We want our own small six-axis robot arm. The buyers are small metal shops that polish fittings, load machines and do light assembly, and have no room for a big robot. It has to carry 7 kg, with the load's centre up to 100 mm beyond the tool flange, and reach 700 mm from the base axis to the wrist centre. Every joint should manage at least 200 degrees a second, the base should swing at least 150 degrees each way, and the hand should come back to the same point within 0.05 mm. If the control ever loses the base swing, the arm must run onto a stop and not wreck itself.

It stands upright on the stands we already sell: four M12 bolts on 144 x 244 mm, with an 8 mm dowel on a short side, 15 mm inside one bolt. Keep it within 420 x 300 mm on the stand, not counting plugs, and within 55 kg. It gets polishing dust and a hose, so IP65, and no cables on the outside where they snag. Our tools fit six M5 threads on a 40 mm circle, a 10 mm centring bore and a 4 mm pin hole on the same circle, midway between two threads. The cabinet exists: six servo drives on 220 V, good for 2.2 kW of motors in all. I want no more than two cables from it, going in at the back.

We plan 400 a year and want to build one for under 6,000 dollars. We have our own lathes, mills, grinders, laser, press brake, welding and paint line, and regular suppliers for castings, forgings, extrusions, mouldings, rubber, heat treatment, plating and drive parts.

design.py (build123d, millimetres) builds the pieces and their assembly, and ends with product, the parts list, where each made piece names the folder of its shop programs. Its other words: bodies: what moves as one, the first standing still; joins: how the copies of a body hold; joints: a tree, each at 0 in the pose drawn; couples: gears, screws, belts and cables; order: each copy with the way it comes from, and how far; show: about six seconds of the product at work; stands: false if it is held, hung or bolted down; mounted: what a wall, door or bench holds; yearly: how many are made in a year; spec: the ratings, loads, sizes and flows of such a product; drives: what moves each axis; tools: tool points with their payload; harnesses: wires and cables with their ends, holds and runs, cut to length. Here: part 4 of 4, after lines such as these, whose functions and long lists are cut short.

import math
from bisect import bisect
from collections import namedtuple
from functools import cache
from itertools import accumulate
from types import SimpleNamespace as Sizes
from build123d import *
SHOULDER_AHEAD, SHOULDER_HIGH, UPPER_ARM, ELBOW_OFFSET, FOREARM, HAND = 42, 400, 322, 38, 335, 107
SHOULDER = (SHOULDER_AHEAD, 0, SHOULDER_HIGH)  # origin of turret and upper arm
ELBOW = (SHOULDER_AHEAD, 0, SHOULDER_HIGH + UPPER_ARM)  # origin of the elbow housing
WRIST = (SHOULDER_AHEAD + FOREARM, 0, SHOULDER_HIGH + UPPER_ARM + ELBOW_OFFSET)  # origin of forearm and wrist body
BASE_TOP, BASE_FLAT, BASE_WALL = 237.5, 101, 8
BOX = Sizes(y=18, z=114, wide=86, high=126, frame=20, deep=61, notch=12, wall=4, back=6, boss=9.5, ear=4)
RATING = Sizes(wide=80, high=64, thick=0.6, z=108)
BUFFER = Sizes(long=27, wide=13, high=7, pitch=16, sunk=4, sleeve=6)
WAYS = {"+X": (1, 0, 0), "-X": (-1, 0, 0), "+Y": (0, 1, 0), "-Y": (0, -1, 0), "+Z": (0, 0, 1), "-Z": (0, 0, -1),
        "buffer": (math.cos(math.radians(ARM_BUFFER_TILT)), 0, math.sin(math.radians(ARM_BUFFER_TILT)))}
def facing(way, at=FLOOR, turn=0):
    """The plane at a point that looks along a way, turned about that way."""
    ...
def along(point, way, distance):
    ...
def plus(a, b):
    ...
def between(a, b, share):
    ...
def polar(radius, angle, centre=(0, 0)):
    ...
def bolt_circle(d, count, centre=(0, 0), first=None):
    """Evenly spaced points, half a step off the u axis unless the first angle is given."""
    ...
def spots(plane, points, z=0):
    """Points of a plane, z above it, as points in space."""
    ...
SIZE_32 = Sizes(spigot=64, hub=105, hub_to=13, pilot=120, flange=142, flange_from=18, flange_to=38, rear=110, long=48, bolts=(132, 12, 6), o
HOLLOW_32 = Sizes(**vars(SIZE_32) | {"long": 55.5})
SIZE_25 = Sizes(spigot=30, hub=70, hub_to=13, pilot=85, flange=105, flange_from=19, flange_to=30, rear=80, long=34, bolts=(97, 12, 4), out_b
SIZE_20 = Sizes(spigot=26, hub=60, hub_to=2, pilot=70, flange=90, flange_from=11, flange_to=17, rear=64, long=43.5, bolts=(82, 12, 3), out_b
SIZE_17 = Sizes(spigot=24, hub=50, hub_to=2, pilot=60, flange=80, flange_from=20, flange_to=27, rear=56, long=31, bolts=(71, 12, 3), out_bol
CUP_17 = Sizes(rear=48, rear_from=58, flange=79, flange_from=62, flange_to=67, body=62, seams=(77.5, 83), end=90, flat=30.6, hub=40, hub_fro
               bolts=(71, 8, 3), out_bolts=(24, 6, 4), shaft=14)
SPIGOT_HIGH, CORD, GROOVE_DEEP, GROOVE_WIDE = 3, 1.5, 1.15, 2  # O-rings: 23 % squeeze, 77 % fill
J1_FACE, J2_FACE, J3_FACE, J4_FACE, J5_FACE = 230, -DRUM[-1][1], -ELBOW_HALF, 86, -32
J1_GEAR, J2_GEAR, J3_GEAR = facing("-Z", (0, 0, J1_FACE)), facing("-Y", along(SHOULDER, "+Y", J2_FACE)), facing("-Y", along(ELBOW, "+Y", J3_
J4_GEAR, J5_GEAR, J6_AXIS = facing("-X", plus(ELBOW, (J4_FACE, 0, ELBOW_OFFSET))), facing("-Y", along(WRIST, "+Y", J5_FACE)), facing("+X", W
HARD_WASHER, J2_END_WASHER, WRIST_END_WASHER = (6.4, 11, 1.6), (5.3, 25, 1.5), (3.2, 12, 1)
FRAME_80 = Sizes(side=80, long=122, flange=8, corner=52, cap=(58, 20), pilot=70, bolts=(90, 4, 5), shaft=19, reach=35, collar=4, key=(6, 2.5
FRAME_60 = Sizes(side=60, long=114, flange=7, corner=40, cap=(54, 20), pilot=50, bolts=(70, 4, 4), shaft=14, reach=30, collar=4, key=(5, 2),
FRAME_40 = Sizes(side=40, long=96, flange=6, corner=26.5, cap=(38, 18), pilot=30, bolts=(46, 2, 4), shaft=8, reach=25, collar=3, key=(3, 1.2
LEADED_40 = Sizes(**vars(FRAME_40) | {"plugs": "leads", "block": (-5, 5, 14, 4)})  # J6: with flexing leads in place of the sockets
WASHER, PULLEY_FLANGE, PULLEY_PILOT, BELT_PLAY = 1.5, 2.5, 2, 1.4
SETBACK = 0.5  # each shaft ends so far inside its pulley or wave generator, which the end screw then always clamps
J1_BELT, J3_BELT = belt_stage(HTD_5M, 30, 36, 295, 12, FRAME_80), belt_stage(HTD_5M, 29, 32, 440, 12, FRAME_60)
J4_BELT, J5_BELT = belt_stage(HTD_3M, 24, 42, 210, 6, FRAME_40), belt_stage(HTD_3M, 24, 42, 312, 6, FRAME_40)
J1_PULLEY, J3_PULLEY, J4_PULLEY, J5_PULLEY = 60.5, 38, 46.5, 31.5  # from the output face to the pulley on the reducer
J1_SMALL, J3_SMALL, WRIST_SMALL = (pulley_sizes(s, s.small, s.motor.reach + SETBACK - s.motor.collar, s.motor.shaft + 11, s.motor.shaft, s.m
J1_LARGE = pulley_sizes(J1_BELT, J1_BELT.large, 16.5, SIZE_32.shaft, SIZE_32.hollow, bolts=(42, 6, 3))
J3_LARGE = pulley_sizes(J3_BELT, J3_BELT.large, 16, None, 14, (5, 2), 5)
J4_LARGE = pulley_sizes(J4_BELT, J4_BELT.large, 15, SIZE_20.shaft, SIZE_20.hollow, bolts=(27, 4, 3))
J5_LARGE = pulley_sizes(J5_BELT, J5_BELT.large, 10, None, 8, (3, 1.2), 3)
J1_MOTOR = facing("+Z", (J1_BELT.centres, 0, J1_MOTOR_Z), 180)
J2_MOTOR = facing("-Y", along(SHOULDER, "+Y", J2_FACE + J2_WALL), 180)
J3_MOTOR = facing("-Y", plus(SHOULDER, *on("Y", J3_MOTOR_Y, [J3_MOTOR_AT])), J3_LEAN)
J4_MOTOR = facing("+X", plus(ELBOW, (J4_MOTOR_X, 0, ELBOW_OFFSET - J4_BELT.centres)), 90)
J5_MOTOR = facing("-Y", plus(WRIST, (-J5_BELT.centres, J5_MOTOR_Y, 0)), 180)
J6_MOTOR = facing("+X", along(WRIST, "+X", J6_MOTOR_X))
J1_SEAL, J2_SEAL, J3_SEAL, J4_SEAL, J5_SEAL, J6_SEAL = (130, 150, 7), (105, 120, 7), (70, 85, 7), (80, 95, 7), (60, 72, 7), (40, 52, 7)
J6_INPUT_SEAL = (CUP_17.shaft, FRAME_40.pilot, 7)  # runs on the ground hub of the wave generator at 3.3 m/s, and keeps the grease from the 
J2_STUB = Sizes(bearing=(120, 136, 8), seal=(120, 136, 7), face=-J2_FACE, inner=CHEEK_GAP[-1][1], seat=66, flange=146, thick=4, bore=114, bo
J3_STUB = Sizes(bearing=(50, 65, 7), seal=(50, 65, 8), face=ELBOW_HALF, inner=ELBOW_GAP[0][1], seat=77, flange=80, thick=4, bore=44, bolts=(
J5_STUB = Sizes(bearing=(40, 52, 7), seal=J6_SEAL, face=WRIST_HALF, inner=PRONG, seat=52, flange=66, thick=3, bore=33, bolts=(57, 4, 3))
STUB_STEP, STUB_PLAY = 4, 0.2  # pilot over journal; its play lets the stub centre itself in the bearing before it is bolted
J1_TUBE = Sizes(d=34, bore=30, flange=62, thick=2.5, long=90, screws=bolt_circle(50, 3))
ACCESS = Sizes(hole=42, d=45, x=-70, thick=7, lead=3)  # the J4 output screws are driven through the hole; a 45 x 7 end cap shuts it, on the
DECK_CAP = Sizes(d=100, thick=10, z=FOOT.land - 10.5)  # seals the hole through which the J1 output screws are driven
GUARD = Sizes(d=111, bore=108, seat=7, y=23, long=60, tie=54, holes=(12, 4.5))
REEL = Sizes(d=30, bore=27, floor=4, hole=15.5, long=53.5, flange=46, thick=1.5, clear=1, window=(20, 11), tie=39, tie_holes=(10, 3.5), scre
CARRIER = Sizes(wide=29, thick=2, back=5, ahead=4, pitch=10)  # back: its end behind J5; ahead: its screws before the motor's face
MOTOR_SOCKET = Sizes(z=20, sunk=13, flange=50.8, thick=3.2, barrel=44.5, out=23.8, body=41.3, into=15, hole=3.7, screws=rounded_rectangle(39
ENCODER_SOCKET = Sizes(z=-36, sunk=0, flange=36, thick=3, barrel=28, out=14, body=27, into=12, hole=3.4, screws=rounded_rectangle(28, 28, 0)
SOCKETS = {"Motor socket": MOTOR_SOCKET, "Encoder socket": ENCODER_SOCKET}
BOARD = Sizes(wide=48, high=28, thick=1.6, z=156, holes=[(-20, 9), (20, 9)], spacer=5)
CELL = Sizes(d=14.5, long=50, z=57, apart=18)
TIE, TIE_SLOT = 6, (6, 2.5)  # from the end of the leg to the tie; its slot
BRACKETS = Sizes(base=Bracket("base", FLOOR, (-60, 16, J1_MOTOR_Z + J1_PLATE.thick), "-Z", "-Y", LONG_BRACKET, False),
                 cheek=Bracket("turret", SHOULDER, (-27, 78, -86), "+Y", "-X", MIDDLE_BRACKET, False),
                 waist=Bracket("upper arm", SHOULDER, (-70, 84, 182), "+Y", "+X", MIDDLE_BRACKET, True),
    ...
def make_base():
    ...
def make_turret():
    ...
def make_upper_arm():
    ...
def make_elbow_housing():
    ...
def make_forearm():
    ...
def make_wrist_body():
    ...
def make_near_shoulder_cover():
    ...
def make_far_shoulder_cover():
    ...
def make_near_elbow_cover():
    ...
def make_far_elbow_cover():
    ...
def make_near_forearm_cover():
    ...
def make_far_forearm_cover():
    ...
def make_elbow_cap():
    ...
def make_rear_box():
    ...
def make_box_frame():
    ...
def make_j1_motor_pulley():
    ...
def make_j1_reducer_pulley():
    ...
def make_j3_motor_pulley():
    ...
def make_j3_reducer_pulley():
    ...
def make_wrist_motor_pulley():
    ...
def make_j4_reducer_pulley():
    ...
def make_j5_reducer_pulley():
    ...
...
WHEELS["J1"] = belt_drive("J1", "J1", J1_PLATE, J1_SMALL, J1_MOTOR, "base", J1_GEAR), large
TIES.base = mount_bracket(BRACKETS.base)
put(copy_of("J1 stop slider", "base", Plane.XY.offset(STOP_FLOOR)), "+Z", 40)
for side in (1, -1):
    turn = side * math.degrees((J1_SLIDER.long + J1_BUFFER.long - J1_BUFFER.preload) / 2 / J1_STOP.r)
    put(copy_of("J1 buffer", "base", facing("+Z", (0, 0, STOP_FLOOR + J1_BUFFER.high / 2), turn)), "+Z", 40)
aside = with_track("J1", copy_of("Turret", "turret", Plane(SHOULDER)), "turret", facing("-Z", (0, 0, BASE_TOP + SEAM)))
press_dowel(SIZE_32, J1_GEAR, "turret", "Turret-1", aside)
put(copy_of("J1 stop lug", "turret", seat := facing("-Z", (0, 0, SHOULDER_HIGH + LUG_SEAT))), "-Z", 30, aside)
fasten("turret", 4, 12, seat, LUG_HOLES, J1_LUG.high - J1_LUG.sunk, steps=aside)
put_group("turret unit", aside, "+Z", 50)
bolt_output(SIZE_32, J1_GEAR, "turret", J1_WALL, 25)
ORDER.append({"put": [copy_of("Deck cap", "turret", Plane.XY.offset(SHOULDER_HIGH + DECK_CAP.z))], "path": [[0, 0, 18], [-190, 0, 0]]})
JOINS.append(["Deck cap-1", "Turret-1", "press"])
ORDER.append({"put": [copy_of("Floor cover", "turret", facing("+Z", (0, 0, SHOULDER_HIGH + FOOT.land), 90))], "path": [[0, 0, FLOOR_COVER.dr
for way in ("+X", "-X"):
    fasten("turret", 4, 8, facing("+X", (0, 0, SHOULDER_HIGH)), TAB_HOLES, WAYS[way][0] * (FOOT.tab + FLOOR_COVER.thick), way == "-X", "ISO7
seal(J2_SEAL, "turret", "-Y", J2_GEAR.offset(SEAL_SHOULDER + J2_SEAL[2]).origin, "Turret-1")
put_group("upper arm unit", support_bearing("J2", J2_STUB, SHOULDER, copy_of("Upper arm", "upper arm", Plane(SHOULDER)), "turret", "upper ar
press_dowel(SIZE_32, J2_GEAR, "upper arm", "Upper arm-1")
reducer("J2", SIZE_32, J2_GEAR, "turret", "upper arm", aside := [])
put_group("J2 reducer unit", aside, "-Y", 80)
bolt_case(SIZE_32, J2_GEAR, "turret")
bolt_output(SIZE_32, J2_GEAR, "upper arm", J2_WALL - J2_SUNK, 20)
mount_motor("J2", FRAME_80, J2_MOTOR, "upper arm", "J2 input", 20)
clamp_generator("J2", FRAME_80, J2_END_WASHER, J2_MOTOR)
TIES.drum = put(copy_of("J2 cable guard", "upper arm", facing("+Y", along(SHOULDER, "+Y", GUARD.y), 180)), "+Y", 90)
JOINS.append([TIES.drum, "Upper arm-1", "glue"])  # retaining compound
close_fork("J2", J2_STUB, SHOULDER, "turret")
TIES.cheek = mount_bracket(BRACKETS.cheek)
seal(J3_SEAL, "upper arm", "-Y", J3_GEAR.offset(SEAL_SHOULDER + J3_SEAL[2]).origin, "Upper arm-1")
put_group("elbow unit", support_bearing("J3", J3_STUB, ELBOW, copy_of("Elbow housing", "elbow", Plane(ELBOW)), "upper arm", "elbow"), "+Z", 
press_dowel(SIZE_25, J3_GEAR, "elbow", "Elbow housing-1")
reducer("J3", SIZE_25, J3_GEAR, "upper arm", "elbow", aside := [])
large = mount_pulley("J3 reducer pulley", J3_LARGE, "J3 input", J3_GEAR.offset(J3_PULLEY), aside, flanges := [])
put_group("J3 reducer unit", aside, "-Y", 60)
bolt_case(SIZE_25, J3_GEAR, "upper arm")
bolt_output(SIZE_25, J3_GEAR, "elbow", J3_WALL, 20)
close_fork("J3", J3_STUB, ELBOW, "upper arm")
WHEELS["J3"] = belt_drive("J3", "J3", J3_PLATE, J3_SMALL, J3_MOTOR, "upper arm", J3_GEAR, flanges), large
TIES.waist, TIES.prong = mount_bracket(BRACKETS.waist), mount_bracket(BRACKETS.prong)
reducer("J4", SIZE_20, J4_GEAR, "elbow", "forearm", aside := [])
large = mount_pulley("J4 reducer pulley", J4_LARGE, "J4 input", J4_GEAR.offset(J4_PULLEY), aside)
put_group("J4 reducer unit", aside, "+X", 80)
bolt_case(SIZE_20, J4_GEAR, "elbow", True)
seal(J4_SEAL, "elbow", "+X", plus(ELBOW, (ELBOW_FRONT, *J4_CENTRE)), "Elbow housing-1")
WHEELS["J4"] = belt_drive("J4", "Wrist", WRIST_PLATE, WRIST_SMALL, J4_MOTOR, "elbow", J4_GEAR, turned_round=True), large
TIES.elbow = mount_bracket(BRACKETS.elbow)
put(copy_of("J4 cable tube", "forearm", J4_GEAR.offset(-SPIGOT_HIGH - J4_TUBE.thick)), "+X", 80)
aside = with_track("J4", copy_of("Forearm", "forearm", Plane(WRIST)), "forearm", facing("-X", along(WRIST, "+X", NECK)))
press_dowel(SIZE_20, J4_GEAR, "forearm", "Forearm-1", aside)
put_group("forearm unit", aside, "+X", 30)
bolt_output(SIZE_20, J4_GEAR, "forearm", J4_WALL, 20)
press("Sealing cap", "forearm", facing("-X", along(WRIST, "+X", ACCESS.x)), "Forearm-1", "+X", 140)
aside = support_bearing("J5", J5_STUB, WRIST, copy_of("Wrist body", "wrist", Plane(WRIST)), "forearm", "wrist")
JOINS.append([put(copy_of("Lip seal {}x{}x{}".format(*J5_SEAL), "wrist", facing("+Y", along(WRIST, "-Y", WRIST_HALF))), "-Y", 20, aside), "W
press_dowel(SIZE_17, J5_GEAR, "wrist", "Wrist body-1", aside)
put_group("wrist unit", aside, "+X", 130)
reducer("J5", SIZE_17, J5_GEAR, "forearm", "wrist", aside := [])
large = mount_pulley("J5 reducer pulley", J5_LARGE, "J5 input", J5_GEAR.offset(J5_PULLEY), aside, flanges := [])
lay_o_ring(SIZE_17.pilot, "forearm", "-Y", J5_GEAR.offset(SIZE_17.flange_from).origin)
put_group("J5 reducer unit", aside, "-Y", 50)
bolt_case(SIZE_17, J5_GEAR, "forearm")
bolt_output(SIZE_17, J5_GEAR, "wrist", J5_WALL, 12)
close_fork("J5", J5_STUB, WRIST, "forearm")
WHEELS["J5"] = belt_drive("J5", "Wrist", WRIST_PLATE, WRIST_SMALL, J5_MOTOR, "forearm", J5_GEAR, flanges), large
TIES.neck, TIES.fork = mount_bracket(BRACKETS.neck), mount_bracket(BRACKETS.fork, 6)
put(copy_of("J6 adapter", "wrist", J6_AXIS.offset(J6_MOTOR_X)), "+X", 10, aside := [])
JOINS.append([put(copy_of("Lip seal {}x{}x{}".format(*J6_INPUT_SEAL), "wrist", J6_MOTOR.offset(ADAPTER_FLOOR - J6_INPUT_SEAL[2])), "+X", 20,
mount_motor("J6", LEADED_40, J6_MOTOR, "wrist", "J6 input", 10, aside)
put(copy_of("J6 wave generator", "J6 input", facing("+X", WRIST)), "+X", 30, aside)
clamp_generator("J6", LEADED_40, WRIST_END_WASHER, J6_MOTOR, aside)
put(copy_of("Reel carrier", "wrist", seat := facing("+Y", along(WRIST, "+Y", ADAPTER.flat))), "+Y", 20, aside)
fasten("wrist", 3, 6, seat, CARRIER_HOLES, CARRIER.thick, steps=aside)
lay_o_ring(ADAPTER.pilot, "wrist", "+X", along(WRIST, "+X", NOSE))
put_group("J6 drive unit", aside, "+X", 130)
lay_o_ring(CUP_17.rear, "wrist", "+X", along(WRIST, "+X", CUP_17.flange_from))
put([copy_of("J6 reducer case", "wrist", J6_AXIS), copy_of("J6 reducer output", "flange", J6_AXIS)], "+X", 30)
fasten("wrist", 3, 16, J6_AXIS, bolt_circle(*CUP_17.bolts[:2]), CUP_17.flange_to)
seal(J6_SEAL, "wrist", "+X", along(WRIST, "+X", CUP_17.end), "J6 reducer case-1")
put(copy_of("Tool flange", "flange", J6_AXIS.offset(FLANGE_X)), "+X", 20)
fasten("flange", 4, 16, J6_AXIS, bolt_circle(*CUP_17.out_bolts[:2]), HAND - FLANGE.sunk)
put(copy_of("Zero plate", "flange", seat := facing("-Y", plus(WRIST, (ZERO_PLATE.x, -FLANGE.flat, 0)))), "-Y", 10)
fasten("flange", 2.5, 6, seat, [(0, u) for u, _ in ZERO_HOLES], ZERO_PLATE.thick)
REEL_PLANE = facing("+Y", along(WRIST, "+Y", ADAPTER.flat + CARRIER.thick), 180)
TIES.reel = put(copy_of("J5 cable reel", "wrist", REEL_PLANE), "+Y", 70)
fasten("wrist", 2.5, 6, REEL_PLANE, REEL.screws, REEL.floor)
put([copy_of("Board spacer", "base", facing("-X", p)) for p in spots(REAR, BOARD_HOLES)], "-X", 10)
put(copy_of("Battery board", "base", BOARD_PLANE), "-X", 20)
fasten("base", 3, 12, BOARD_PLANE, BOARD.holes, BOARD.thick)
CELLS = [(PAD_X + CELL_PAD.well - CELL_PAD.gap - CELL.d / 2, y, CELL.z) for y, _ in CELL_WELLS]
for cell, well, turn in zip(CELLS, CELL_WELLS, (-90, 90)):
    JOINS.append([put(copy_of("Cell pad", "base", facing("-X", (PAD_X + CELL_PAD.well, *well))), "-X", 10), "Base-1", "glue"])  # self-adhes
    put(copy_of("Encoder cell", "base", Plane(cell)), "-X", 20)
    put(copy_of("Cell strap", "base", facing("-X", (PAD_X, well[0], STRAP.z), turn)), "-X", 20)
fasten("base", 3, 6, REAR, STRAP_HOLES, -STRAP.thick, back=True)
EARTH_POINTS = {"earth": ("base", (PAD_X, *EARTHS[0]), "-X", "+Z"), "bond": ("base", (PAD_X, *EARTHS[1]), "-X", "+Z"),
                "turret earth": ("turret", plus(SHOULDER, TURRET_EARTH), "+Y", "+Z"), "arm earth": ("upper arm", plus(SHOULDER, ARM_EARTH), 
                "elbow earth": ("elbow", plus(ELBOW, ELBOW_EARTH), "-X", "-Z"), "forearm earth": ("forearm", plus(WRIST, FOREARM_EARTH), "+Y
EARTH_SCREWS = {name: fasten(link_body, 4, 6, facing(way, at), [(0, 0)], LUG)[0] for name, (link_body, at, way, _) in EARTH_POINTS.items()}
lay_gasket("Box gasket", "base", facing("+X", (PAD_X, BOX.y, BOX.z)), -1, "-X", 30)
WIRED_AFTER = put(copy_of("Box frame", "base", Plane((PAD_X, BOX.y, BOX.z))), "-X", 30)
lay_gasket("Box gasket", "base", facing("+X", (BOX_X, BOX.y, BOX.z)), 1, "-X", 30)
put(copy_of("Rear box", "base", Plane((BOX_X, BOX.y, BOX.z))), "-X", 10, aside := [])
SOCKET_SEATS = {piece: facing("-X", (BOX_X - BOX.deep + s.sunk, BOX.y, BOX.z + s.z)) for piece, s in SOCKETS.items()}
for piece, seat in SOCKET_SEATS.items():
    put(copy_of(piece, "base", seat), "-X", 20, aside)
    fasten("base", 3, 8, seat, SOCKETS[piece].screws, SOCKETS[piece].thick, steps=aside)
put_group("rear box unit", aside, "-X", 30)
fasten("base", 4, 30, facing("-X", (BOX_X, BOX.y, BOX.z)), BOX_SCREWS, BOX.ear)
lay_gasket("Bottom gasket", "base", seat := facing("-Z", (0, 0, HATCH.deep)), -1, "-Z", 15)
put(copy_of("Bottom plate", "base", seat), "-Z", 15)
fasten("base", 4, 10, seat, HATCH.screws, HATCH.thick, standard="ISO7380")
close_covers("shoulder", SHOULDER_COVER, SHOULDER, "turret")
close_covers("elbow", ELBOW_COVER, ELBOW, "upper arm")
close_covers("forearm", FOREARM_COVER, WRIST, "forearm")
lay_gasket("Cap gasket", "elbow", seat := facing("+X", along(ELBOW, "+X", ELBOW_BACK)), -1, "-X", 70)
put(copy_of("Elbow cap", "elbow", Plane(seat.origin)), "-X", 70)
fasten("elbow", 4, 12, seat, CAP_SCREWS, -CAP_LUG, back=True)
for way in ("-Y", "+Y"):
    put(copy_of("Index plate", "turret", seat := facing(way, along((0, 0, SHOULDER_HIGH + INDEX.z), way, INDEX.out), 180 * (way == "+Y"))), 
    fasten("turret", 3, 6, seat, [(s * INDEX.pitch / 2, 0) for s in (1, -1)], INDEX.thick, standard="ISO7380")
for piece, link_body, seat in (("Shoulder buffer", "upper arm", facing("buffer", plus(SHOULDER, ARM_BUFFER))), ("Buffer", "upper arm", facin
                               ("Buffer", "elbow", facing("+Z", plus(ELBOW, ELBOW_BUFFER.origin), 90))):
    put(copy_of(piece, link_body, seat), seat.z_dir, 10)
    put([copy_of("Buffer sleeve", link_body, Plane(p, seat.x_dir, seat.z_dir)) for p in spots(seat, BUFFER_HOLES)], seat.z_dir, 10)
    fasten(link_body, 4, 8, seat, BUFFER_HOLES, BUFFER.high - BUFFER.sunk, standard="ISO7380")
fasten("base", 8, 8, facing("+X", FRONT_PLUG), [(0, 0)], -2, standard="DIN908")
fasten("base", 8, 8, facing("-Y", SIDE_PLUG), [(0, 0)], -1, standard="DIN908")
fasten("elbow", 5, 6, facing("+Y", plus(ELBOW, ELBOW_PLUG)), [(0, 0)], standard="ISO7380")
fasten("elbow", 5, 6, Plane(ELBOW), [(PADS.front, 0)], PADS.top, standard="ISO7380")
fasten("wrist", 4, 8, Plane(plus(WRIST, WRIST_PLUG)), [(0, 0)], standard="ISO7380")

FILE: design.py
JOINS.append([put(copy_of("Rating plate", "base", facing("+Y", (0, BASE_FLAT, RATING.z))), "+Y", 10), "Base-1", "glue"])

# ---------------------------------------------------------------- wiring
# The cabinet holds the six servo drives and the two-channel stop circuit, which cuts the drives and drops the brakes; its two cables end at the rear box.
# 220 V three-phase from drive n: U, V, W and PE of motor n, 4.2 A (J1, J2), 2.6 A (J3), 1 A (J4 to J6); motor socket, phases on its outer ring, earths in its middle, each cup in a shrink sleeve.
# The phases swing across the drives' DC bus: 311 V, and 390 V when braking. The motor socket is rated for 500 V AC and 700 V DC, the Micro-Fit plugs for 600 V.
# Each drive limits its current to its joint's peak torque: 2.1 (J1), 2.5 (J2), 1.8 (J3), 2.2 (J4, J5) and 1.25 (J6) times the motor's; the mean current of J1 to 0.87 and of J6 to 0.43 times.
# Earth: the centre pin earths the base, and a chain of AWG18 bonds goes on to a screw in turret, upper arm, elbow and forearm, each lug but the last crimped on two wires (1.5 to 2.5 mm2).
# The wrist has the AWG18 earth core of the J6 motor, 0.05 ohm; the covers are earthed through their bare lips.
# 24 V from the brake output of drive n: brake n, 0.5 A at most; motor socket, middle ring.
# 5 V and RS-485 from the encoder input of drive n: encoder n, 0.15 A, in two screened pairs; encoder socket, six pins an axis. The drain wires join the encoder's case to the drive's earth.
# 3.6 V from two lithium cells through the battery board: the turn counters of all encoders, 0.1 mA each.
# All that lies in the harness is insulated for 600 V. It is braided within the links and round the J5 reel; across J1 to J4 the wires lie loose and greased, and each twists by itself.
# The screened pairs bear 1000 degrees a metre and the wires 2000 or more. Each joint is tied untwisted in the middle of its range; J4 then twists them by 910.
MOTORS = {"J1": (J1_MOTOR, FRAME_80), "J2": (J2_MOTOR, FRAME_80), "J3": (J3_MOTOR, FRAME_60), "J4": (J4_MOTOR, FRAME_40), "J5": (J5_MOTOR, FRAME_40), "J6": (J6_MOTOR, LEADED_40)}
PHASES, WIRE, BOND = {80: ("AWG18", 4.2), 60: ("AWG20", 2.6), 40: ("AWG22", 1)}, "flex PTFE 600 V", "AWG18"
INSERT_ROWS = ("ABCD", "EFGHJ", "KLMNPR", "STUVWXZ", "abcdef", "ghjkm", "nprs")  # arrangement 28-21, seen on the pins
MOTOR_PINS = {letter: (MOTOR_SOCKET.pitch * (k - (len(row) - 1) / 2), -MOTOR_SOCKET.pitch * n * math.sin(math.radians(60))) for n, row in enumerate(INSERT_ROWS, -3) for k, letter in enumerate(row)}
ENCODER_PINS = {str(k): at for k, at in enumerate([(0, 0), *bolt_circle(7, 6), *bolt_circle(14, 12), *bolt_circle(21, 18)], 1)}
# The motor socket's pins ring by ring, from its centre.
BY_RING = dict(enumerate(sorted(MOTOR_PINS, key=lambda letter: (round(math.hypot(*MOTOR_PINS[letter]) / MOTOR_SOCKET.pitch), math.atan2(*MOTOR_PINS[letter]))), 1))


def way_in(plane, way):
    return tuple(round(c, 5) for c in plane.from_local_coords(way) - plane.origin)


def tie(name, way, bundle):
    """A cable tie that holds a bundle of that diameter to a bracket's leg."""
    b = getattr(BRACKETS, name)
    at, = spots(bracket_place(b), [(0, -bundle / 2 - b.sizes.offset)], b.sizes.leg - TIE)
    return {"tie": getattr(TIES, name), "at": at, "along": WAYS[way]}


def led(origin, *points):
    return [plus(origin, point) for point in points]


ENDS = {name: {"on": f"{piece}-1", "by": "solder", "at": spots(cups, [(0, 0)])[0], "out": WAYS["+X"], "pins": dict(zip(pins, spots(cups, pins.values())))}
        for name, piece, pins in (("power", "Motor socket", MOTOR_PINS), ("signal", "Encoder socket", ENCODER_PINS)) for cups in [SOCKET_SEATS[piece].offset(-SOCKETS[piece].into)]}
ENDS |= {"backup": {"board": "Battery board-1", "ref": "J3"}}
ENDS |= {name: {"on": EARTH_SCREWS[name], "by": "ring M4", "at": at, "out": WAYS[out], "row": WAYS[way]} for name, (_, at, way, out) in EARTH_POINTS.items()}
LUGS = [f"{name}.1" for name in EARTH_POINTS]
WIRES, PAIRS = [["PE", a, b, f"{BOND} {WIRE} green-yellow"] for a, b in [(f"power.{BY_RING[1]}", LUGS[0]), *zip(LUGS[1:], LUGS[2:])]], []
# The J6 motor's own leads cross J5, and end in two plug pairs that lie open behind the far forearm cover.
LEADS = {"name": "J6 motor leads", "after": WIRED_AFTER, "ends": {}, "wires": [], "cables": []}
PLUG_PAIRS = led(WRIST, (-146, 40, 0), (-142, 40, -16))
OUTLET = dict(zip([f"{end}{k + 1}" for end, count in (("motor", 6), ("encoder", 8)) for k in range(count)], spots(REEL_PLANE, bolt_circle(2.5, 4) + bolt_circle(5.5, 10), -CARRIER.thick)))
PAIR = {"kind": "2x0.08 screened twisted pair robot cable with drain wire, PTFE 600 V", "d": 2}
for n, (joint, (plane, frame)) in enumerate(MOTORS.items()):
    (mouths, out, row), leaded = motor_sockets(frame), frame.plugs == "leads"
    for end, plug, (x, y, z), joined_at in zip(("motor", "encoder"), ("Micro-Fit 2x3", "DF11 2x4"), mouths, PLUG_PAIRS):
        outlet = {"on": f"{joint} motor-1", "by": plug, "at": spots(plane, [(x, y)], z)[0], "out": way_in(plane, out), "row": way_in(plane, row)}
        if leaded:
            inline = {"body": "forearm", "by": plug, "at": joined_at, "row": WAYS["+X"]}
            LEADS["ends"] |= {"outlet": outlet | {"by": "lead", "pins": OUTLET}, f"{end} plug": inline | {"out": WAYS["+Y"], "mates": f"Arm.{joint} {end}"}}
            outlet = inline | {"out": WAYS["-Y"], "mates": f"{LEADS['name']}.{end} plug"}
        ENDS[f"{joint} {end}"] = outlet
    size, amps = PHASES[frame.side]
    power = [(f"{joint} {phase}", 20 + 3 * n + k, size, colour, amps) for k, (phase, colour) in enumerate(zip("UVW", ("brown", "black", "grey")))]
    power += [("PE", 2 + n, BOND if joint == "J6" else size, "green-yellow", 0), (f"{joint} brake +24V", 8 + 2 * n, "AWG26", "orange", 0.5), (f"{joint} brake 0V", 9 + 2 * n, "AWG26", "blue", 0.5)]
    wires = [[net, f"power.{BY_RING[contact]}", "motor", k, f"{gauge} {WIRE} {colour}", load] for k, (net, contact, gauge, colour, load) in enumerate(power, 1)]
    wires += [[net, f"backup.{2 * n + k}", "encoder", 6 + k, f"AWG26 {WIRE} {colour}", 0.001] for k, net, colour in ((1, "VBAT", "violet"), (2, "GND", "white"))]
    WIRES += [[net, start, f"{joint} {end}.{k}", *rest] for net, start, end, k, *rest in wires]
    LEADS["wires"] += [[net, f"{end} plug.{k}", f"outlet.{end}{k}", *rest] for net, _, end, k, *rest in wires if leaded]
    for first, cores in ((1, (("+5V", "red", 0.15), ("0V", "black", 0.15), ("supply screen", "bare", 0))), (4, (("data+", "yellow", 0.02), ("data-", "green", 0.02), ("data screen", "bare", 0)))):
        PAIRS.append(PAIR | {"from": "signal", "to": f"{joint} encoder", "cores": [[f"{joint} {net}", str(6 * n + k), str(k), *rest] for k, (net, *rest) in enumerate(cores, first)]})
        if leaded:
            LEADS["cables"].append(PAIR | {"from": "encoder plug", "to": "outlet", "cores": [[net, k, f"encoder{k}", *rest] for net, _, k, *rest in PAIRS[-1]["cores"]]})
HOLDS = {"base": tie("base", "+X", 14), "cheek": tie("cheek", "+Z", 12.5), "drum": {"tie": TIES.drum, "at": plus(SHOULDER, (0, GUARD.y + GUARD.tie, GUARD.bore / 2 - 6.3)), "along": WAYS["+Y"]},
         "waist": tie("waist", "+Z", 11), "prong": tie("prong", "+Z", 9.5), "elbow": tie("elbow", "+X", 9), "neck": tie("neck", "+X", 8)}
LEADS["holds"] = {"fork": tie("fork", "+X", 6), "reel": {"tie": TIES.reel, "at": spots(REEL_PLANE, [(0, -REEL.d / 2 - 3)], REEL.tie)[0], "along": WAYS["+X"]}}


def spiral(turns, start, end, count=12):
    """Points round J5 from below it, between two places (radius, y)."""
    return [(x, y, z) for k in range(1, count + 1) for r, y in [between(start, end, k / count)] for x, z in [polar(r, 360 * turns * k / count - 90)]]


def braided(*via):
    return {"via": via, "cover": "braid"}


# The runs to the sockets are long enough for the rear box to be lifted off. For a new J4 belt, the four plugs in the forearm are drawn back through the J4 tube.
RUNS = [braided("power", 215, (-165, 10, 128), (-135, 8, 124), (-108, -4, 90), (-95, -2, 48), "base"),
        braided("signal", 246, (-185, 22, 98), (-165, 22, 120), (-135, 21, 121), (-115, 18, 85), (-97, 6, 44), "base"),
        braided("backup", 215, (-178, 26, 142), (-165, 33, 127), (-135, 33, 125), (-105, 24, 90), (-92, 8, 48), "base"),
        ["earth", 100, (-156, -13, 135), (-176, -8, 146), "power"],
        ["bond", 195, (-155, 46, 134), (-152, 37, 133), (-133, 36, 132), (-100, 28, 95), (-90, 8, 50), "base"],
        ["base", 100, (-15, -14, 24), "J1 motor"], ["base", 105, (-15, 14, 24), "J1 encoder"],
        ["base", 430, (-22, 0, 46), (0, 0, 90), (0, 0, 145), (0, 0, 235), (0, 18, 274), (0, 60, 278), (4, 92, 284), "cheek"],
        ["cheek", 75, *led(SHOULDER, (-18, 116, -50)), "turret earth"],
        ["cheek", 200, *led(SHOULDER, (-30, 114, -30), (-8, 114, 18)), "drum"],
        ["drum", 130, *led(SHOULDER, (-8, 52, 47), (-36, 42, 30), (-47, 60, 8)), "J2 motor"], ["drum", 140, *led(SHOULDER, (-8, 48, 47), (-38, 36, 28), (-47, 58, -6)), "J2 encoder"],
        braided("drum", 225, *led(SHOULDER, (0, 30, 48), (-8, 6, 68), (-36, 16, 112), (-54, 44, 155)), "waist", 125, *led(SHOULDER, (-45, 78, 212), (-22, 106, 238)), "prong"),
        ["waist", 85, *led(SHOULDER, (-48, 62, 204), (-34, 72, 186)), "J3 encoder"], ["waist", 75, *led(SHOULDER, (-46, 58, 208), (-28, 68, 200)), "J3 motor"],
        ["waist", 100, *led(SHOULDER, (-54, 72, 228)), "arm earth"],
        ["prong", 235, *led(ELBOW, (-10, 110, -18), (0, 88, 0), (-4, 50, 4), (-34, 34, 18), (-56, 16, 30)), "elbow"],
        ["elbow", 90, *led(ELBOW, (-12, -2, 41), (-2, -16, 44), (-14, -14, 30)), "J4 motor"], ["elbow", 115, *led(ELBOW, (-12, 4, 42), (-6, 22, 44), (-28, 26, 38), (-34, 10, 32)), "J4 encoder"],
        ["elbow", 95, *led(ELBOW, (-2, -10, 26), (-10, -32, 8)), "elbow earth"],
        ["elbow", 198, *led(ELBOW, (15, 0, 38), (60, 0, 38), (104, 0, 38)), "neck"],
        ["neck", 46, "J6 motor"], ["neck", 60, "J6 encoder"],
        ["neck", 36, "J5 motor"], ["neck", 39, "J5 encoder"], ["neck", 75, *led(WRIST, (-155, 34, -2)), "forearm earth"]]
LEADS["runs"] = [["outlet", 83, *led(WRIST, (4, 37, 3), (3, 50, 8), (-9, 59, 4), (-17, 61, -6), (-11, 62, -15)), "reel"],
                 braided("reel", 306, *led(WRIST, *spiral(1.5, (18, 62), (29, 70)), (-50, 70, 20)), "fork"),
                 ["fork", 70, "motor plug"], ["fork", 75, "encoder plug"]]
HARNESSES = [{"name": "Arm", "after": WIRED_AFTER, "ends": ENDS, "holds": HOLDS, "runs": RUNS, "wires": WIRES, "cables": PAIRS}, LEADS]
for n, (x, y, z) in enumerate(CELLS, 1):
    side = math.copysign(1, y - BOX.y)
    HARNESSES.append({"name": f"Cell {n} leads", "after": WIRED_AFTER, "runs": [["cell", 70, (x - 8, BOX.y + 28 * side, 122), (x - 20, BOX.y + 25 * side, 140), "plug"]],
                      "ends": {"cell": {"on": f"Encoder cell-{n}", "by": "lead", "at": (x, y + side * CELL.d / 2, z + CELL.long - 3), "out": (0, side, 0), "row": WAYS["+X"]}, "plug": {"board": "Battery board-1", "ref": f"J{n}", "keyed": "label; either cell suits either socket"}},
                      "wires": [[f"CELL{n}", "cell.1", "plug.1", "AWG26 red", 0.001], ["GND", "cell.2", "plug.2", "AWG26 black", 0.001]]})


def copies(piece, shape):
    return [place * shape for place in PLACES[piece]]


if __name__ == "__main__":
    assembly = Compound(children=[
        PLACES["Base"][0] * make_base(),  # Base-1
        PLACES["J1 reducer case"][0] * reducer_case(HOLLOW_32),  # J1 reducer case-1
        PLACES["J1 reducer output"][0] * reducer_output(SIZE_32, J1_TUBE.screws),  # J1 reducer output-1
        PLACES["J1 wave generator"][0] * wave_generator(SIZE_32, J1_PULLEY, J1_LARGE),  # J1 wave generator-1
        *copies("O-ring 96", o_ring(SIZE_32.o_ring)),  # O-ring 96
        PLACES["J1 reducer pulley"][0] * make_j1_reducer_pulley(),  # J1 reducer pulley-1
        PLACES["J1 cable tube"][0] * make_j1_cable_tube(),  # J1 cable tube-1
        PLACES["Lip seal 130x150x7"][0] * lip_seal(J1_SEAL),  # Lip seal 130x150x7-1
        PLACES["J1 motor plate"][0] * make_j1_motor_plate(),  # J1 motor plate-1
        PLACES["J1 motor"][0] * motor_case(FRAME_80),  # J1 motor-1
        PLACES["J1 motor rotor"][0] * motor_rotor(FRAME_80),  # J1 motor rotor-1
        PLACES["J1 motor pulley"][0] * make_j1_motor_pulley(),  # J1 motor pulley-1
        PLACES["J1 motor pulley flange"][0] * make_j1_motor_pulley_flange(),  # J1 motor pulley flange-1
        PLACES["J1 belt"][0] * belt(J1_BELT, J1_SMALL, J1_LARGE),  # J1 belt-1
        *copies("Cable bracket", make_cable_bracket()),  # Cable bracket
        PLACES["Short cable bracket"][0] * make_short_cable_bracket(),  # Short cable bracket-1
        PLACES["Elbow cable bracket"][0] * make_elbow_cable_bracket(),  # Elbow cable bracket-1
        PLACES["Neck cable bracket"][0] * make_neck_cable_bracket(),  # Neck cable bracket-1
        PLACES["Turret"][0] * make_turret(),  # Turret-1
        PLACES["J1 seal track"][0] * make_j1_seal_track(),  # J1 seal track-1
        PLACES["Deck cap"][0] * ring(0, DECK_CAP.d, 0, DECK_CAP.thick),  # Deck cap-1
        PLACES["J1 stop lug"][0] * make_j1_stop_lug(),  # J1 stop lug-1
        PLACES["J1 stop slider"][0] * make_j1_stop_slider(),  # J1 stop slider-1
        *copies("J1 buffer", make_j1_buffer()),  # J1 buffer
        *copies("Pin 8x16", pin(SIZE_32.dowel)),  # Pin 8x16
        PLACES["Pin 5x14"][0] * pin(SIZE_25.dowel),  # Pin 5x14-1
        *copies("Pin 3x10", pin(SIZE_17.dowel)),  # Pin 3x10

        *copies("Washer 6.4x11x1.6", washer(HARD_WASHER)),  # Washer 6.4x11x1.6
        PLACES["Washer 5.3x25x1.5"][0] * washer(J2_END_WASHER),  # Washer 5.3x25x1.5-1
        *copies("Washer 3.2x12x1", washer(WRIST_END_WASHER)),  # Washer 3.2x12x1
        PLACES["Lip seal 105x120x7"][0] * lip_seal(J2_SEAL),  # Lip seal 105x120x7-1
        PLACES["Upper arm"][0] * make_upper_arm(),  # Upper arm-1
        PLACES["J2 cable guard"][0] * make_j2_cable_guard(),  # J2 cable guard-1
        PLACES["J2 bearing outer ring"][0] * bearing_ring(J2_STUB.bearing, False),  # J2 bearing outer ring-1
        PLACES["J2 bearing inner ring"][0] * bearing_ring(J2_STUB.bearing, True),  # J2 bearing inner ring-1
        PLACES["Lip seal 120x136x7"][0] * lip_seal(J2_STUB.seal),  # Lip seal 120x136x7-1
        PLACES["J2 reducer case"][0] * reducer_case(SIZE_32),  # J2 reducer case-1
        PLACES["J2 reducer output"][0] * reducer_output(SIZE_32),  # J2 reducer output-1
        PLACES["J2 wave generator"][0] * wave_generator(SIZE_32),  # J2 wave generator-1
        PLACES["J2 motor"][0] * motor_case(FRAME_80),  # J2 motor-1
        PLACES["J2 motor rotor"][0] * motor_rotor(FRAME_80),  # J2 motor rotor-1
        PLACES["Long cable bracket"][0] * make_long_cable_bracket(),  # Long cable bracket-1
        PLACES["O-ring 124"][0] * o_ring(J2_STUB.bearing[0] + STUB_STEP),  # O-ring 124-1
        PLACES["J2 stub"][0] * make_j2_stub(),  # J2 stub-1
        PLACES["Lip seal 70x85x7"][0] * lip_seal(J3_SEAL),  # Lip seal 70x85x7-1
        PLACES["Lip seal 80x95x7"][0] * lip_seal(J4_SEAL),  # Lip seal 80x95x7-1
        PLACES["Elbow housing"][0] * make_elbow_housing(),  # Elbow housing-1
        PLACES["J3 bearing outer ring"][0] * bearing_ring(J3_STUB.bearing, False),  # J3 bearing outer ring-1
        PLACES["J3 bearing inner ring"][0] * bearing_ring(J3_STUB.bearing, True),  # J3 bearing inner ring-1
        PLACES["Lip seal 50x65x8"][0] * lip_seal(J3_STUB.seal),  # Lip seal 50x65x8-1
        PLACES["J3 reducer case"][0] * reducer_case(SIZE_25),  # J3 reducer case-1
        PLACES["J3 reducer output"][0] * reducer_output(SIZE_25),  # J3 reducer output-1
        PLACES["J3 wave generator"][0] * wave_generator(SIZE_25, J3_PULLEY, J3_LARGE),  # J3 wave generator-1
        *copies("O-ring 60", o_ring(SIZE_25.o_ring)),  # O-ring 60
        PLACES["J3 reducer pulley"][0] * make_j3_reducer_pulley(),  # J3 reducer pulley-1
        PLACES["J3 reducer pulley flange"][0] * make_j3_reducer_pulley_flange(),  # J3 reducer pulley flange-1
        PLACES["O-ring 54"][0] * o_ring(J3_STUB.bearing[0] + STUB_STEP),  # O-ring 54-1
        PLACES["J3 stub"][0] * make_j3_stub(),  # J3 stub-1
        PLACES["J3 motor plate"][0] * make_j3_motor_plate(),  # J3 motor plate-1
        PLACES["J3 motor"][0] * motor_case(FRAME_60),  # J3 motor-1
        PLACES["J3 motor rotor"][0] * motor_rotor(FRAME_60),  # J3 motor rotor-1
        PLACES["J3 motor pulley"][0] * make_j3_motor_pulley(),  # J3 motor pulley-1
        PLACES["J3 motor pulley flange"][0] * make_j3_motor_pulley_flange(),  # J3 motor pulley flange-1
        PLACES["J3 belt"][0] * belt(J3_BELT, J3_SMALL, J3_LARGE),  # J3 belt-1
        PLACES["J4 reducer case"][0] * reducer_case(SIZE_20),  # J4 reducer case-1
        PLACES["J4 reducer output"][0] * reducer_output(SIZE_20),  # J4 reducer output-1
        PLACES["J4 wave generator"][0] * wave_generator(SIZE_20, J4_PULLEY, J4_LARGE),  # J4 wave generator-1
        *copies("O-ring 42", o_ring(SIZE_17.o_ring)),  # O-ring 42
        PLACES["J4 reducer pulley"][0] * make_j4_reducer_pulley(),  # J4 reducer pulley-1
        *copies("Wrist motor plate", make_wrist_motor_plate()),  # Wrist motor plate
        PLACES["J4 motor"][0] * motor_case(FRAME_40),  # J4 motor-1
        PLACES["J4 motor rotor"][0] * motor_rotor(FRAME_40),  # J4 motor rotor-1
        *copies("Wrist motor pulley", make_wrist_motor_pulley()),  # Wrist motor pulley
        PLACES["Wrist motor pulley flange"][0] * make_wrist_motor_pulley_flange(),  # Wrist motor pulley flange-1
        PLACES["J4 motor pulley flange"][0] * make_j4_motor_pulley_flange(),  # J4 motor pulley flange-1
        PLACES["J4 belt"][0] * belt(J4_BELT, WRIST_SMALL, J4_LARGE),  # J4 belt-1
        PLACES["J4 cable tube"][0] * make_j4_cable_tube(),  # J4 cable tube-1
        PLACES["Forearm"][0] * make_forearm(),  # Forearm-1
        PLACES["J4 seal track"][0] * make_j4_seal_track(),  # J4 seal track-1
        PLACES["Sealing cap"][0] * ring(0, ACCESS.d, 0, ACCESS.thick),  # Sealing cap-1
        PLACES["Wrist body"][0] * make_wrist_body(),  # Wrist body-1
        PLACES["J5 bearing outer ring"][0] * bearing_ring(J5_STUB.bearing, False),  # J5 bearing outer ring-1
        PLACES["J5 bearing inner ring"][0] * bearing_ring(J5_STUB.bearing, True),  # J5 bearing inner ring-1
        *copies("Lip seal 40x52x7", lip_seal(J6_SEAL)),  # Lip seal 40x52x7
        PLACES["Lip seal 60x72x7"][0] * lip_seal(J5_SEAL),  # Lip seal 60x72x7-1
        PLACES["J5 reducer case"][0] * reducer_case(SIZE_17),  # J5 reducer case-1
        PLACES["J5 reducer output"][0] * reducer_output(SIZE_17),  # J5 reducer output-1
        PLACES["J5 wave generator"][0] * wave_generator(SIZE_17, J5_PULLEY, J5_LARGE),  # J5 wave generator-1
        PLACES["J5 reducer pulley"][0] * make_j5_reducer_pulley(),  # J5 reducer pulley-1
        PLACES["J5 reducer pulley flange"][0] * make_j5_reducer_pulley_flange(),  # J5 reducer pulley flange-1
        PLACES["O-ring 44"][0] * o_ring(J5_STUB.bearing[0] + STUB_STEP),  # O-ring 44-1
        PLACES["J5 stub"][0] * make_j5_stub(),  # J5 stub-1
        PLACES["J5 motor"][0] * motor_case(FRAME_40),  # J5 motor-1
        PLACES["J5 motor rotor"][0] * motor_rotor(FRAME_40),  # J5 motor rotor-1
        PLACES["J5 belt"][0] * belt(J5_BELT, WRIST_SMALL, J5_LARGE),  # J5 belt-1
        PLACES["J6 adapter"][0] * make_j6_adapter(),  # J6 adapter-1
        PLACES["J6 motor"][0] * motor_case(LEADED_40),  # J6 motor-1
        PLACES["J6 motor rotor"][0] * motor_rotor(LEADED_40),  # J6 motor rotor-1
        PLACES["J6 reducer case"][0] * j6_reducer_case(),  # J6 reducer case-1
        PLACES["J6 reducer output"][0] * j6_reducer_output(),  # J6 reducer output-1
        PLACES["J6 wave generator"][0] * j6_wave_generator(),  # J6 wave generator-1
        PLACES["O-ring 48"][0] * o_ring(CUP_17.rear),  # O-ring 48-1
        PLACES["Lip seal 14x30x7"][0] * lip_seal(J6_INPUT_SEAL),  # Lip seal 14x30x7-1
        PLACES["Reel carrier"][0] * make_reel_carrier(),  # Reel carrier-1
        PLACES["J5 cable reel"][0] * make_j5_cable_reel(),  # J5 cable reel-1
        PLACES["Tool flange"][0] * make_tool_flange(),  # Tool flange-1
        PLACES["Zero plate"][0] * make_zero_plate(),  # Zero plate-1
        *copies("Board spacer", ring(3.2, 6, 0, BOARD.spacer)),  # Board spacer
        PLACES["Battery board"][0] * make_battery_board(),  # Battery board-1
        *copies("Cell pad", make_cell_pad()),  # Cell pad
        *copies("Encoder cell", ring(0, CELL.d, 0, CELL.long)),  # Encoder cell
        *copies("Cell strap", make_cell_strap()),  # Cell strap
        *copies("Box gasket", make_box_gasket()),  # Box gasket
        PLACES["Box frame"][0] * make_box_frame(),  # Box frame-1
        PLACES["Rear box"][0] * make_rear_box(),  # Rear box-1
        PLACES["Motor socket"][0] * panel_socket(MOTOR_SOCKET),  # Motor socket-1
        PLACES["Encoder socket"][0] * panel_socket(ENCODER_SOCKET),  # Encoder socket-1
        PLACES["Bottom gasket"][0] * make_bottom_gasket(),  # Bottom gasket-1
        PLACES["Bottom plate"][0] * make_bottom_plate(),  # Bottom plate-1
        PLACES["Floor cover"][0] * make_floor_cover(),  # Floor cover-1
        *copies("Shoulder gasket", make_shoulder_gasket()),  # Shoulder gasket
        PLACES["Near shoulder cover"][0] * make_near_shoulder_cover(),  # Near shoulder cover-1
        PLACES["Far shoulder cover"][0] * make_far_shoulder_cover(),  # Far shoulder cover-1
        *copies("Elbow gasket", make_elbow_gasket()),  # Elbow gasket
        PLACES["Near elbow cover"][0] * make_near_elbow_cover(),  # Near elbow cover-1
        PLACES["Far elbow cover"][0] * make_far_elbow_cover(),  # Far elbow cover-1
        *copies("Forearm gasket", make_forearm_gasket()),  # Forearm gasket
        PLACES["Near forearm cover"][0] * make_near_forearm_cover(),  # Near forearm cover-1
        PLACES["Far forearm cover"][0] * make_far_forearm_cover(),  # Far forearm cover-1
        PLACES["Cap gasket"][0] * make_cap_gasket(),  # Cap gasket-1
        PLACES["Elbow cap"][0] * make_elbow_cap(),  # Elbow cap-1
        *copies("Index plate", make_index_plate()),  # Index plate
        *copies("Buffer", make_buffer()),  # Buffer
        PLACES["Shoulder buffer"][0] * make_shoulder_buffer(),  # Shoulder buffer-1
        *copies("Buffer sleeve", ring(4.3, BUFFER.sleeve, 0, BUFFER.high - BUFFER.sunk)),  # Buffer sleeve
        PLACES["Rating plate"][0] * make_rating_plate(),  # Rating plate-1
        *copies("Screw plug, thread lock", screw("DIN908", 8, 8)),  # Screw plug, thread lock
        *copies("Cap screw M2.5x6, thread lock", screw("ISO4762", 2.5, 6)),  # Cap screw M2.5x6, thread lock
        *copies("Cap screw M3x6, thread lock", screw("ISO4762", 3, 6)),  # Cap screw M3x6, thread lock
        *copies("Cap screw M3x8, thread lock", screw("ISO4762", 3, 8)),  # Cap screw M3x8, thread lock
        *copies("Cap screw M3x10, thread lock", screw("ISO4762", 3, 10)),  # Cap screw M3x10, thread lock
        *copies("Cap screw M3x12, thread lock", screw("ISO4762", 3, 12)),  # Cap screw M3x12, thread lock
        *copies("Cap screw M3x16, thread lock", screw("ISO4762", 3, 16)),  # Cap screw M3x16, thread lock
        *copies("Cap screw M3x20, thread lock", screw("ISO4762", 3, 20)),  # Cap screw M3x20, thread lock
        *copies("Cap screw M4x6, thread lock", screw("ISO4762", 4, 6)),  # Cap screw M4x6, thread lock
        *copies("Cap screw M4x10, thread lock", screw("ISO4762", 4, 10)),  # Cap screw M4x10, thread lock
        *copies("Cap screw M4x12, thread lock", screw("ISO4762", 4, 12)),  # Cap screw M4x12, thread lock
        *copies("Cap screw M4x16, thread lock", screw("ISO4762", 4, 16)),  # Cap screw M4x16, thread lock
        *copies("Cap screw M4x20, thread lock", screw("ISO4762", 4, 20)),  # Cap screw M4x20, thread lock
        *copies("Cap screw M4x30, thread lock", screw("ISO4762", 4, 30)),  # Cap screw M4x30, thread lock
        *copies("Cap screw M5x14, thread lock", screw("ISO4762", 5, 14)),  # Cap screw M5x14, thread lock
        *copies("Cap screw M5x16, thread lock", screw("ISO4762", 5, 16)),  # Cap screw M5x16, thread lock
        *copies("Cap screw M5x20, thread lock", screw("ISO4762", 5, 20)),  # Cap screw M5x20, thread lock
        *copies("Cap screw M6x20, thread lock", screw("ISO4762", 6, 20)),  # Cap screw M6x20, thread lock
        *copies("Cap screw M6x25, thread lock", screw("ISO4762", 6, 25)),  # Cap screw M6x25, thread lock
        *copies("Cap screw M6x30, thread lock", screw("ISO4762", 6, 30)),  # Cap screw M6x30, thread lock
        *copies("Button screw M3x6, thread lock", screw("ISO7380", 3, 6)),  # Button screw M3x6, thread lock
        *copies("Button screw M3x8, thread lock", screw("ISO7380", 3, 8)),  # Button screw M3x8, thread lock
        *copies("Button screw M4x8, thread lock", screw("ISO7380", 4, 8)),  # Button screw M4x8, thread lock
        *copies("Button screw M4x10, thread lock", screw("ISO7380", 4, 10)),  # Button screw M4x10, thread lock
        *copies("Button screw M5x6, thread lock", screw("ISO7380", 5, 6)),  # Button screw M5x6, thread lock
        *copies("Button screw M5x12, thread lock", screw("ISO7380", 5, 12)),  # Button screw M5x12, thread lock
    ])

# ---------------------------------------------------------------- product
RED, BLACK = "#e8141c paint", "#1d1e20 paint"
PULLEYS = ["J1 motor pulley", "J1 reducer pulley", "J3 motor pulley", "J3 reducer pulley", "Wrist motor pulley", "J4 reducer pulley", "J5 reducer pulley"]
MADE = [("aluminium A356", RED, ["Turret", "Upper arm", "Elbow housing", "Forearm", "Wrist body"]),
        ("aluminium A356", BLACK, ["Base", "Rear box", "Box frame", "Elbow cap", *(f"{side} {name} cover" for name in ("shoulder", "elbow", "forearm") for side in ("Near", "Far"))]),
        ("aluminium 6061-T6", "aluminium", [*PULLEYS, "J2 cable guard"]), ("stainless steel 420", "steel", ["J1 seal track", "J4 seal track", "J2 stub", "J3 stub", "J5 stub"]),
        ("steel C45", "blackened steel", ["J6 adapter", "Tool flange"]), ("alloy steel 42CrMo4", "zinc steel", ["J1 stop lug", "J1 stop slider"]),
        ("mild steel S235", "zinc steel", ["J1 motor plate", "J3 motor plate", "Wrist motor plate"]),
        ("mild steel S235", BLACK, ["Bottom plate"]),
        ("steel DC01", "zinc steel", [*(name + " flange" for name in PULLEYS if name + " flange" in PLACES), "J4 motor pulley flange", "Cell strap", "Index plate"]),
        ("structural steel S355", "zinc steel", ["Short cable bracket", "Cable bracket", "Long cable bracket", "Elbow cable bracket", "Neck cable bracket", "Reel carrier"]),
        ("steel DC01", BLACK, ["Floor cover"]), ("steel DC01", "blackened steel", ["Zero plate"]),
        ("aluminium 5052-H32", "aluminium", ["Rating plate"]), ("acetal (POM)", "white plastic", ["J1 cable tube", "J4 cable tube", "J5 cable reel"]),
        ("rubber NBR", "black rubber", ["Shoulder gasket", "Elbow gasket", "Forearm gasket", "Cap gasket", "Box gasket", "Bottom gasket"]),
        ("foam", "black rubber", ["Cell pad"]), ("TPU", "#d9801e plastic", ["Buffer", "Shoulder buffer", "J1 buffer"]), ("FR4", "green plastic", ["Battery board"])]
PIECES = {name: {"folder": name.lower().replace(" ", "_"), "material": material, "finish": finish} for material, finish, names in MADE for name in names}


def bought(name, what, grams, finish="steel", material="steel", threads=None):
    PIECES[name] = {"bought": what, "grams": grams, "finish": finish, "material": material, **({"threads": threads} if threads else {})}


# Rated torque: the motor's, through gearing of 65 to 75 % efficiency, within the reducer's mean torque. Peak: the drive's limit, within the reducer's repeated peak.
# J3 holds 58 N m with the forearm level and the payload's centre 100 beyond the flange. J1's peak gives the stretched arm 2500 degrees a second squared, which is its limit
# in every pose. With gravity that tilts the J4 bearing by 173 N m of its 187; J2's peak tilts the J1 bearing by 430 of its 580.
Drive = namedtuple("Drive", "fixed moving at axis range speed rated peak motor gear size ratio belt")
DRIVES = {"J1": Drive("base", "turret", (0, 0, J1_FACE), "+Z", (-174, 174), 220.8, 175, 430, FRAME_80, HOLLOW_32, 32, 100, J1_BELT),
          "J2": Drive("turret", "upper arm", SHOULDER, "-Y", (-125, 85), 270, 175, 430, FRAME_80, SIZE_32, 32, 100, None),
          "J3": Drive("upper arm", "elbow", ELBOW, "-Y", (-60, 175), 375, 78, 140, FRAME_60, SIZE_25, 25, 80, J3_BELT),
          "J4": Drive("elbow", "forearm", tuple(J4_GEAR.origin), "+X", (-180, 180), 308, 19, 44, FRAME_40, SIZE_20, 20, 50, J4_BELT),
          "J5": Drive("forearm", "wrist", WRIST, "-Y", (-120, 120), 300, 19, 44, FRAME_40, SIZE_17, 17, 50, J5_BELT),
          "J6": Drive("wrist", "flange", along(WRIST, "+X", CUP_17.face), "+X", (-360, 360), 342, 7.8, 23, LEADED_40, CUP_17, 17, 80, None)}
SERVOS = {80: (750, 2.39, 3.2, 2300, 600), 60: (400, 1.27, 1.5, 1250, 300), 40: (100, 0.32, 0.38, 560, 90)}  # W, N m, brake N m, grams of case and rotor
# Type, N m of tilt that the output bearing is rated for, grams of case, output and wave generator.
UNITS = {"J1": ("hollow unit 142 x 65.5", 580, (2600, 1300, 700)), "J2": ("short unit 142 x 51", 580, (1750, 1050, 350)), "J3": ("short unit 105 x 37", 258, (780, 440, 130)),
         "J4": ("hollow unit 90 x 51.5", 187, (800, 260, 180)), "J5": ("short unit 80 x 34", 124, (340, 220, 70)), "J6": ("cup unit 79 x 37", 64, (430, 170, 80))}
GEARS = dict(zip(DRIVES, (J1_GEAR, J2_GEAR, J3_GEAR, J4_GEAR, J5_GEAR, J6_MOTOR)))
INPUTS = {"J1": (J1_PULLEY, J1_LARGE), "J3": (J3_PULLEY, J3_LARGE), "J4": (J4_PULLEY, J4_LARGE), "J5": (J5_PULLEY, J5_LARGE)}
JOINTS, COUPLES = [], []

for joint, drive in DRIVES.items():
    watts, torque, brake, *grams = SERVOS[drive.motor.side]
    servo = f"AC servo motor {watts} W 220 V {torque} N m, 3000 rpm rated, 6000 rpm max, {drive.motor.side} mm frame, with 24 V brake {brake} N m and multi-turn absolute encoder"
    servo += ", with flexing leads and plugs" * (drive.motor.plugs == "leads")
    bought(f"{joint} motor", servo, grams[0], "black paint", "aluminium")
    bought(f"{joint} motor rotor", servo, grams[1], threads=thread(drive.motor.end, [(0, 0)], drive.motor.reach, drive.motor.reach - 2.5 * drive.motor.end))
    (circle, count, m), (seat, wheel) = drive.gear.out_bolts, INPUTS.get(joint, (None, None))
    form, tilt, weights = UNITS[joint]
    unit = f"strain wave reducer size {drive.size}, ratio {drive.ratio}, high-torque {form} with crossed roller bearing for {tilt} N m of tilt, {'keyed bore' if wheel is None else 'hollow shaft' if wheel.bolts else 'input shaft'}"
    output = thread(m, bolt_circle(circle, count), *((CUP_17.face, CUP_17.face - 10) if joint == "J6" else (0, 2.5 * m)))
    if joint == "J1":
        output += thread(3, J1_TUBE.screws, -SPIGOT_HIGH, 9 - SPIGOT_HIGH)
    shaft_end = wheel and (thread(3, bolt_circle(*wheel.bolts[:2]), seat + PULLEY_PILOT, seat + PULLEY_PILOT - 9) if wheel.bolts else
                           thread(wheel.end, [(0, 0)], seat + wheel.long - SETBACK, seat + wheel.long - SETBACK - 2.5 * wheel.end))
    for part, weight, threads in zip(("reducer case", "reducer output", "wave generator"), weights, (None, output, shaft_end)):
        bought(f"{joint} {part}", unit, weight, "blackened steel" if joint == "J6" else "steel", threads=threads)
    JOINTS.append({"name": joint, "type": "hinge", "on": drive.fixed, "moves": drive.moving, "at": drive.at, "axis": WAYS[drive.axis], "range": drive.range})
    JOINTS.append({"name": f"{joint} input", "type": "hinge", "on": drive.moving if joint == "J2" else drive.fixed, "moves": f"{joint} input", "at": GEARS[joint].origin, "axis": WAYS[drive.axis]})
    turns = drive.ratio + (joint == "J2")  # the J2 motor rides on its reducer's output
    COUPLES.append({"follows": f"{joint} input", "drive": joint, "ratio": -turns, "between": [f"{joint} wave generator-1", f"{joint} reducer output-1"], "unit": True})
    if drive.belt:
        JOINTS.append({"name": f"{joint} rotor", "type": "hinge", "on": drive.fixed, "moves": f"{joint} rotor", "at": MOTORS[joint][0].origin, "axis": WAYS[drive.axis]})
        COUPLES.append({"follows": f"{joint} rotor", "drive": f"{joint} input", "between": WHEELS[joint], "belt": f"{joint} belt-1"})
        bought(f"{joint} belt", f"toothed belt HTD {drive.belt.length}-{drive.belt.form.pitch}M-{drive.belt.wide}, {drive.belt.form.pitch} mm pitch",
               round(drive.belt.length * drive.belt.wide * drive.belt.form.pitch / 1300), "black rubber", "rubber CR")
for joint, stub, name, grams in (("J2", J2_STUB, "thin-section ball bearing 120x136x8", 140), ("J3", J3_STUB, "ball bearing 6810, 50x65x7", 52), ("J5", J5_STUB, "ball bearing 6808, 40x52x7", 33)):
    bought(f"{joint} bearing inner ring", name, round(0.4 * grams))
    bought(f"{joint} bearing outer ring", name, round(0.6 * grams))
for sizes in (J1_SEAL, J2_SEAL, J3_SEAL, J4_SEAL, J5_SEAL, J6_SEAL, J6_INPUT_SEAL, J2_STUB.seal, J3_STUB.seal):
    bought("Lip seal {}x{}x{}".format(*sizes), "radial shaft seal {}x{}x{} NBR".format(*sizes), round(sizes[0] * (sizes[1] - sizes[0]) / 50), "black rubber", "rubber NBR")
PIECES |= {name: {"bought": f"ORING {name.split()[1]}x{CORD}"} for name in PLACES if name.startswith("O-ring")}
PIECES |= {name: {"bought": f"{standard} M{m}x{length}", "finish": "blackened steel" if (standard, m, length) == ("ISO7380", 3, 6) else "zinc steel"} for name, (standard, m, length) in SCREWS.items()}
bought("Screw plug, thread lock", "screw plug DIN 908 M8x1", 5, "zinc steel", threads=[{"male": True, "d": 8, "pitch": 1, "from": [0, 0, 0], "to": [0, 0, -8]}])
bought("Sealing cap", "sealing end cap 45x7 NBR", 14, "black rubber", "rubber NBR")
bought("Deck cap", "sealing end cap 100x10 NBR", 70, "black rubber", "rubber NBR")
for d, long, _ in (SIZE_32.dowel, SIZE_25.dowel, SIZE_17.dowel):
    bought(f"Pin {d}x{long}", f"dowel pin ISO 8734 {d}x{long} m6, hardened", round(d * d * long / 162, 1))
for sizes, kind, grams in ((HARD_WASHER, "hardened washer ISO 7092, 300 HV,", 0.8), (J2_END_WASHER, "wide washer", 5.5), (WRIST_END_WASHER, "wide washer", 0.8)):
    bought("Washer {}x{}x{}".format(*sizes), "{} {}x{}x{}".format(kind, *sizes), grams, "zinc steel")
bought("Buffer sleeve", "steel spacer sleeve 6x4.3x3", 0.3, "zinc steel")
bought("Board spacer", "nylon spacer 6x3.2x5", 0.2, "white plastic", "PA6")
bought("Encoder cell", "lithium primary cell ER14505 3.6 V 2.4 Ah for encoder backup, in an insulating shrink sleeve, with leads and PTC protection", 19, "blue plastic")
# With both inserts unclipped, a new J1 belt passes over this end of the harness.
bought("Motor socket", "circular panel socket MIL-DTL-5015 style 3102, 28-21P, 37 size 16 solder contacts 13 A, service A 500 V AC 700 V DC, insert removable from behind, square flange with O-ring, IP67", 85, "nickel", "aluminium")
bought("Encoder socket", "circular panel socket, 37 solder contacts 3 A, keyed against the motor plug, insert removable from behind, square flange with gasket, IP67", 55, "nickel", "zinc")

product = {
    "name": "Six-axis industrial robot arm, 7 kg payload, 700 mm reach",
    "yearly": 400,
    "pieces": PIECES,
    "bodies": BODIES,
    "joins": JOINS,
    "joints": JOINTS,
    "couples": COUPLES,
    "drives": [{"joint": joint, "by": [f"{joint} motor-1", f"{joint} motor rotor-1"], "rated": d.rated, "peak": d.peak, "speed": d.speed, "brake": True} for joint, d in DRIVES.items()],
    "tools": [{"on": "Tool flange-1", "at": along(WRIST, "+X", HAND), "payload_kg": 7}],
    "harnesses": HARNESSES,
    "order": ORDER,
    "show": [{"move": {"J1": -70, "J2": -35, "J3": 5, "J5": -60}, "seconds": 1},
             {"move": {"J2": -55, "J3": 0, "J5": -35}, "seconds": 0.6},
             {"move": {"J1": 0, "J2": 10, "J3": 15, "J4": 90, "J5": 60, "J6": -180}, "seconds": 1.2},
             {"move": {"J4": -90, "J6": 200}, "seconds": 1.8},
             {"move": {"J1": 105, "J2": -55, "J3": 0, "J4": 0, "J5": -35, "J6": 90}, "seconds": 1.3},
             {"move": {"J1": 0, "J2": 0, "J3": 0, "J5": 0, "J6": 0}, "seconds": 1.2}],
    "stands": False,
    "mounted": ["Base-1"],
    "spec": {"grams": 55000, "volts": 220, "watts": 2200, "ip": 65},
}
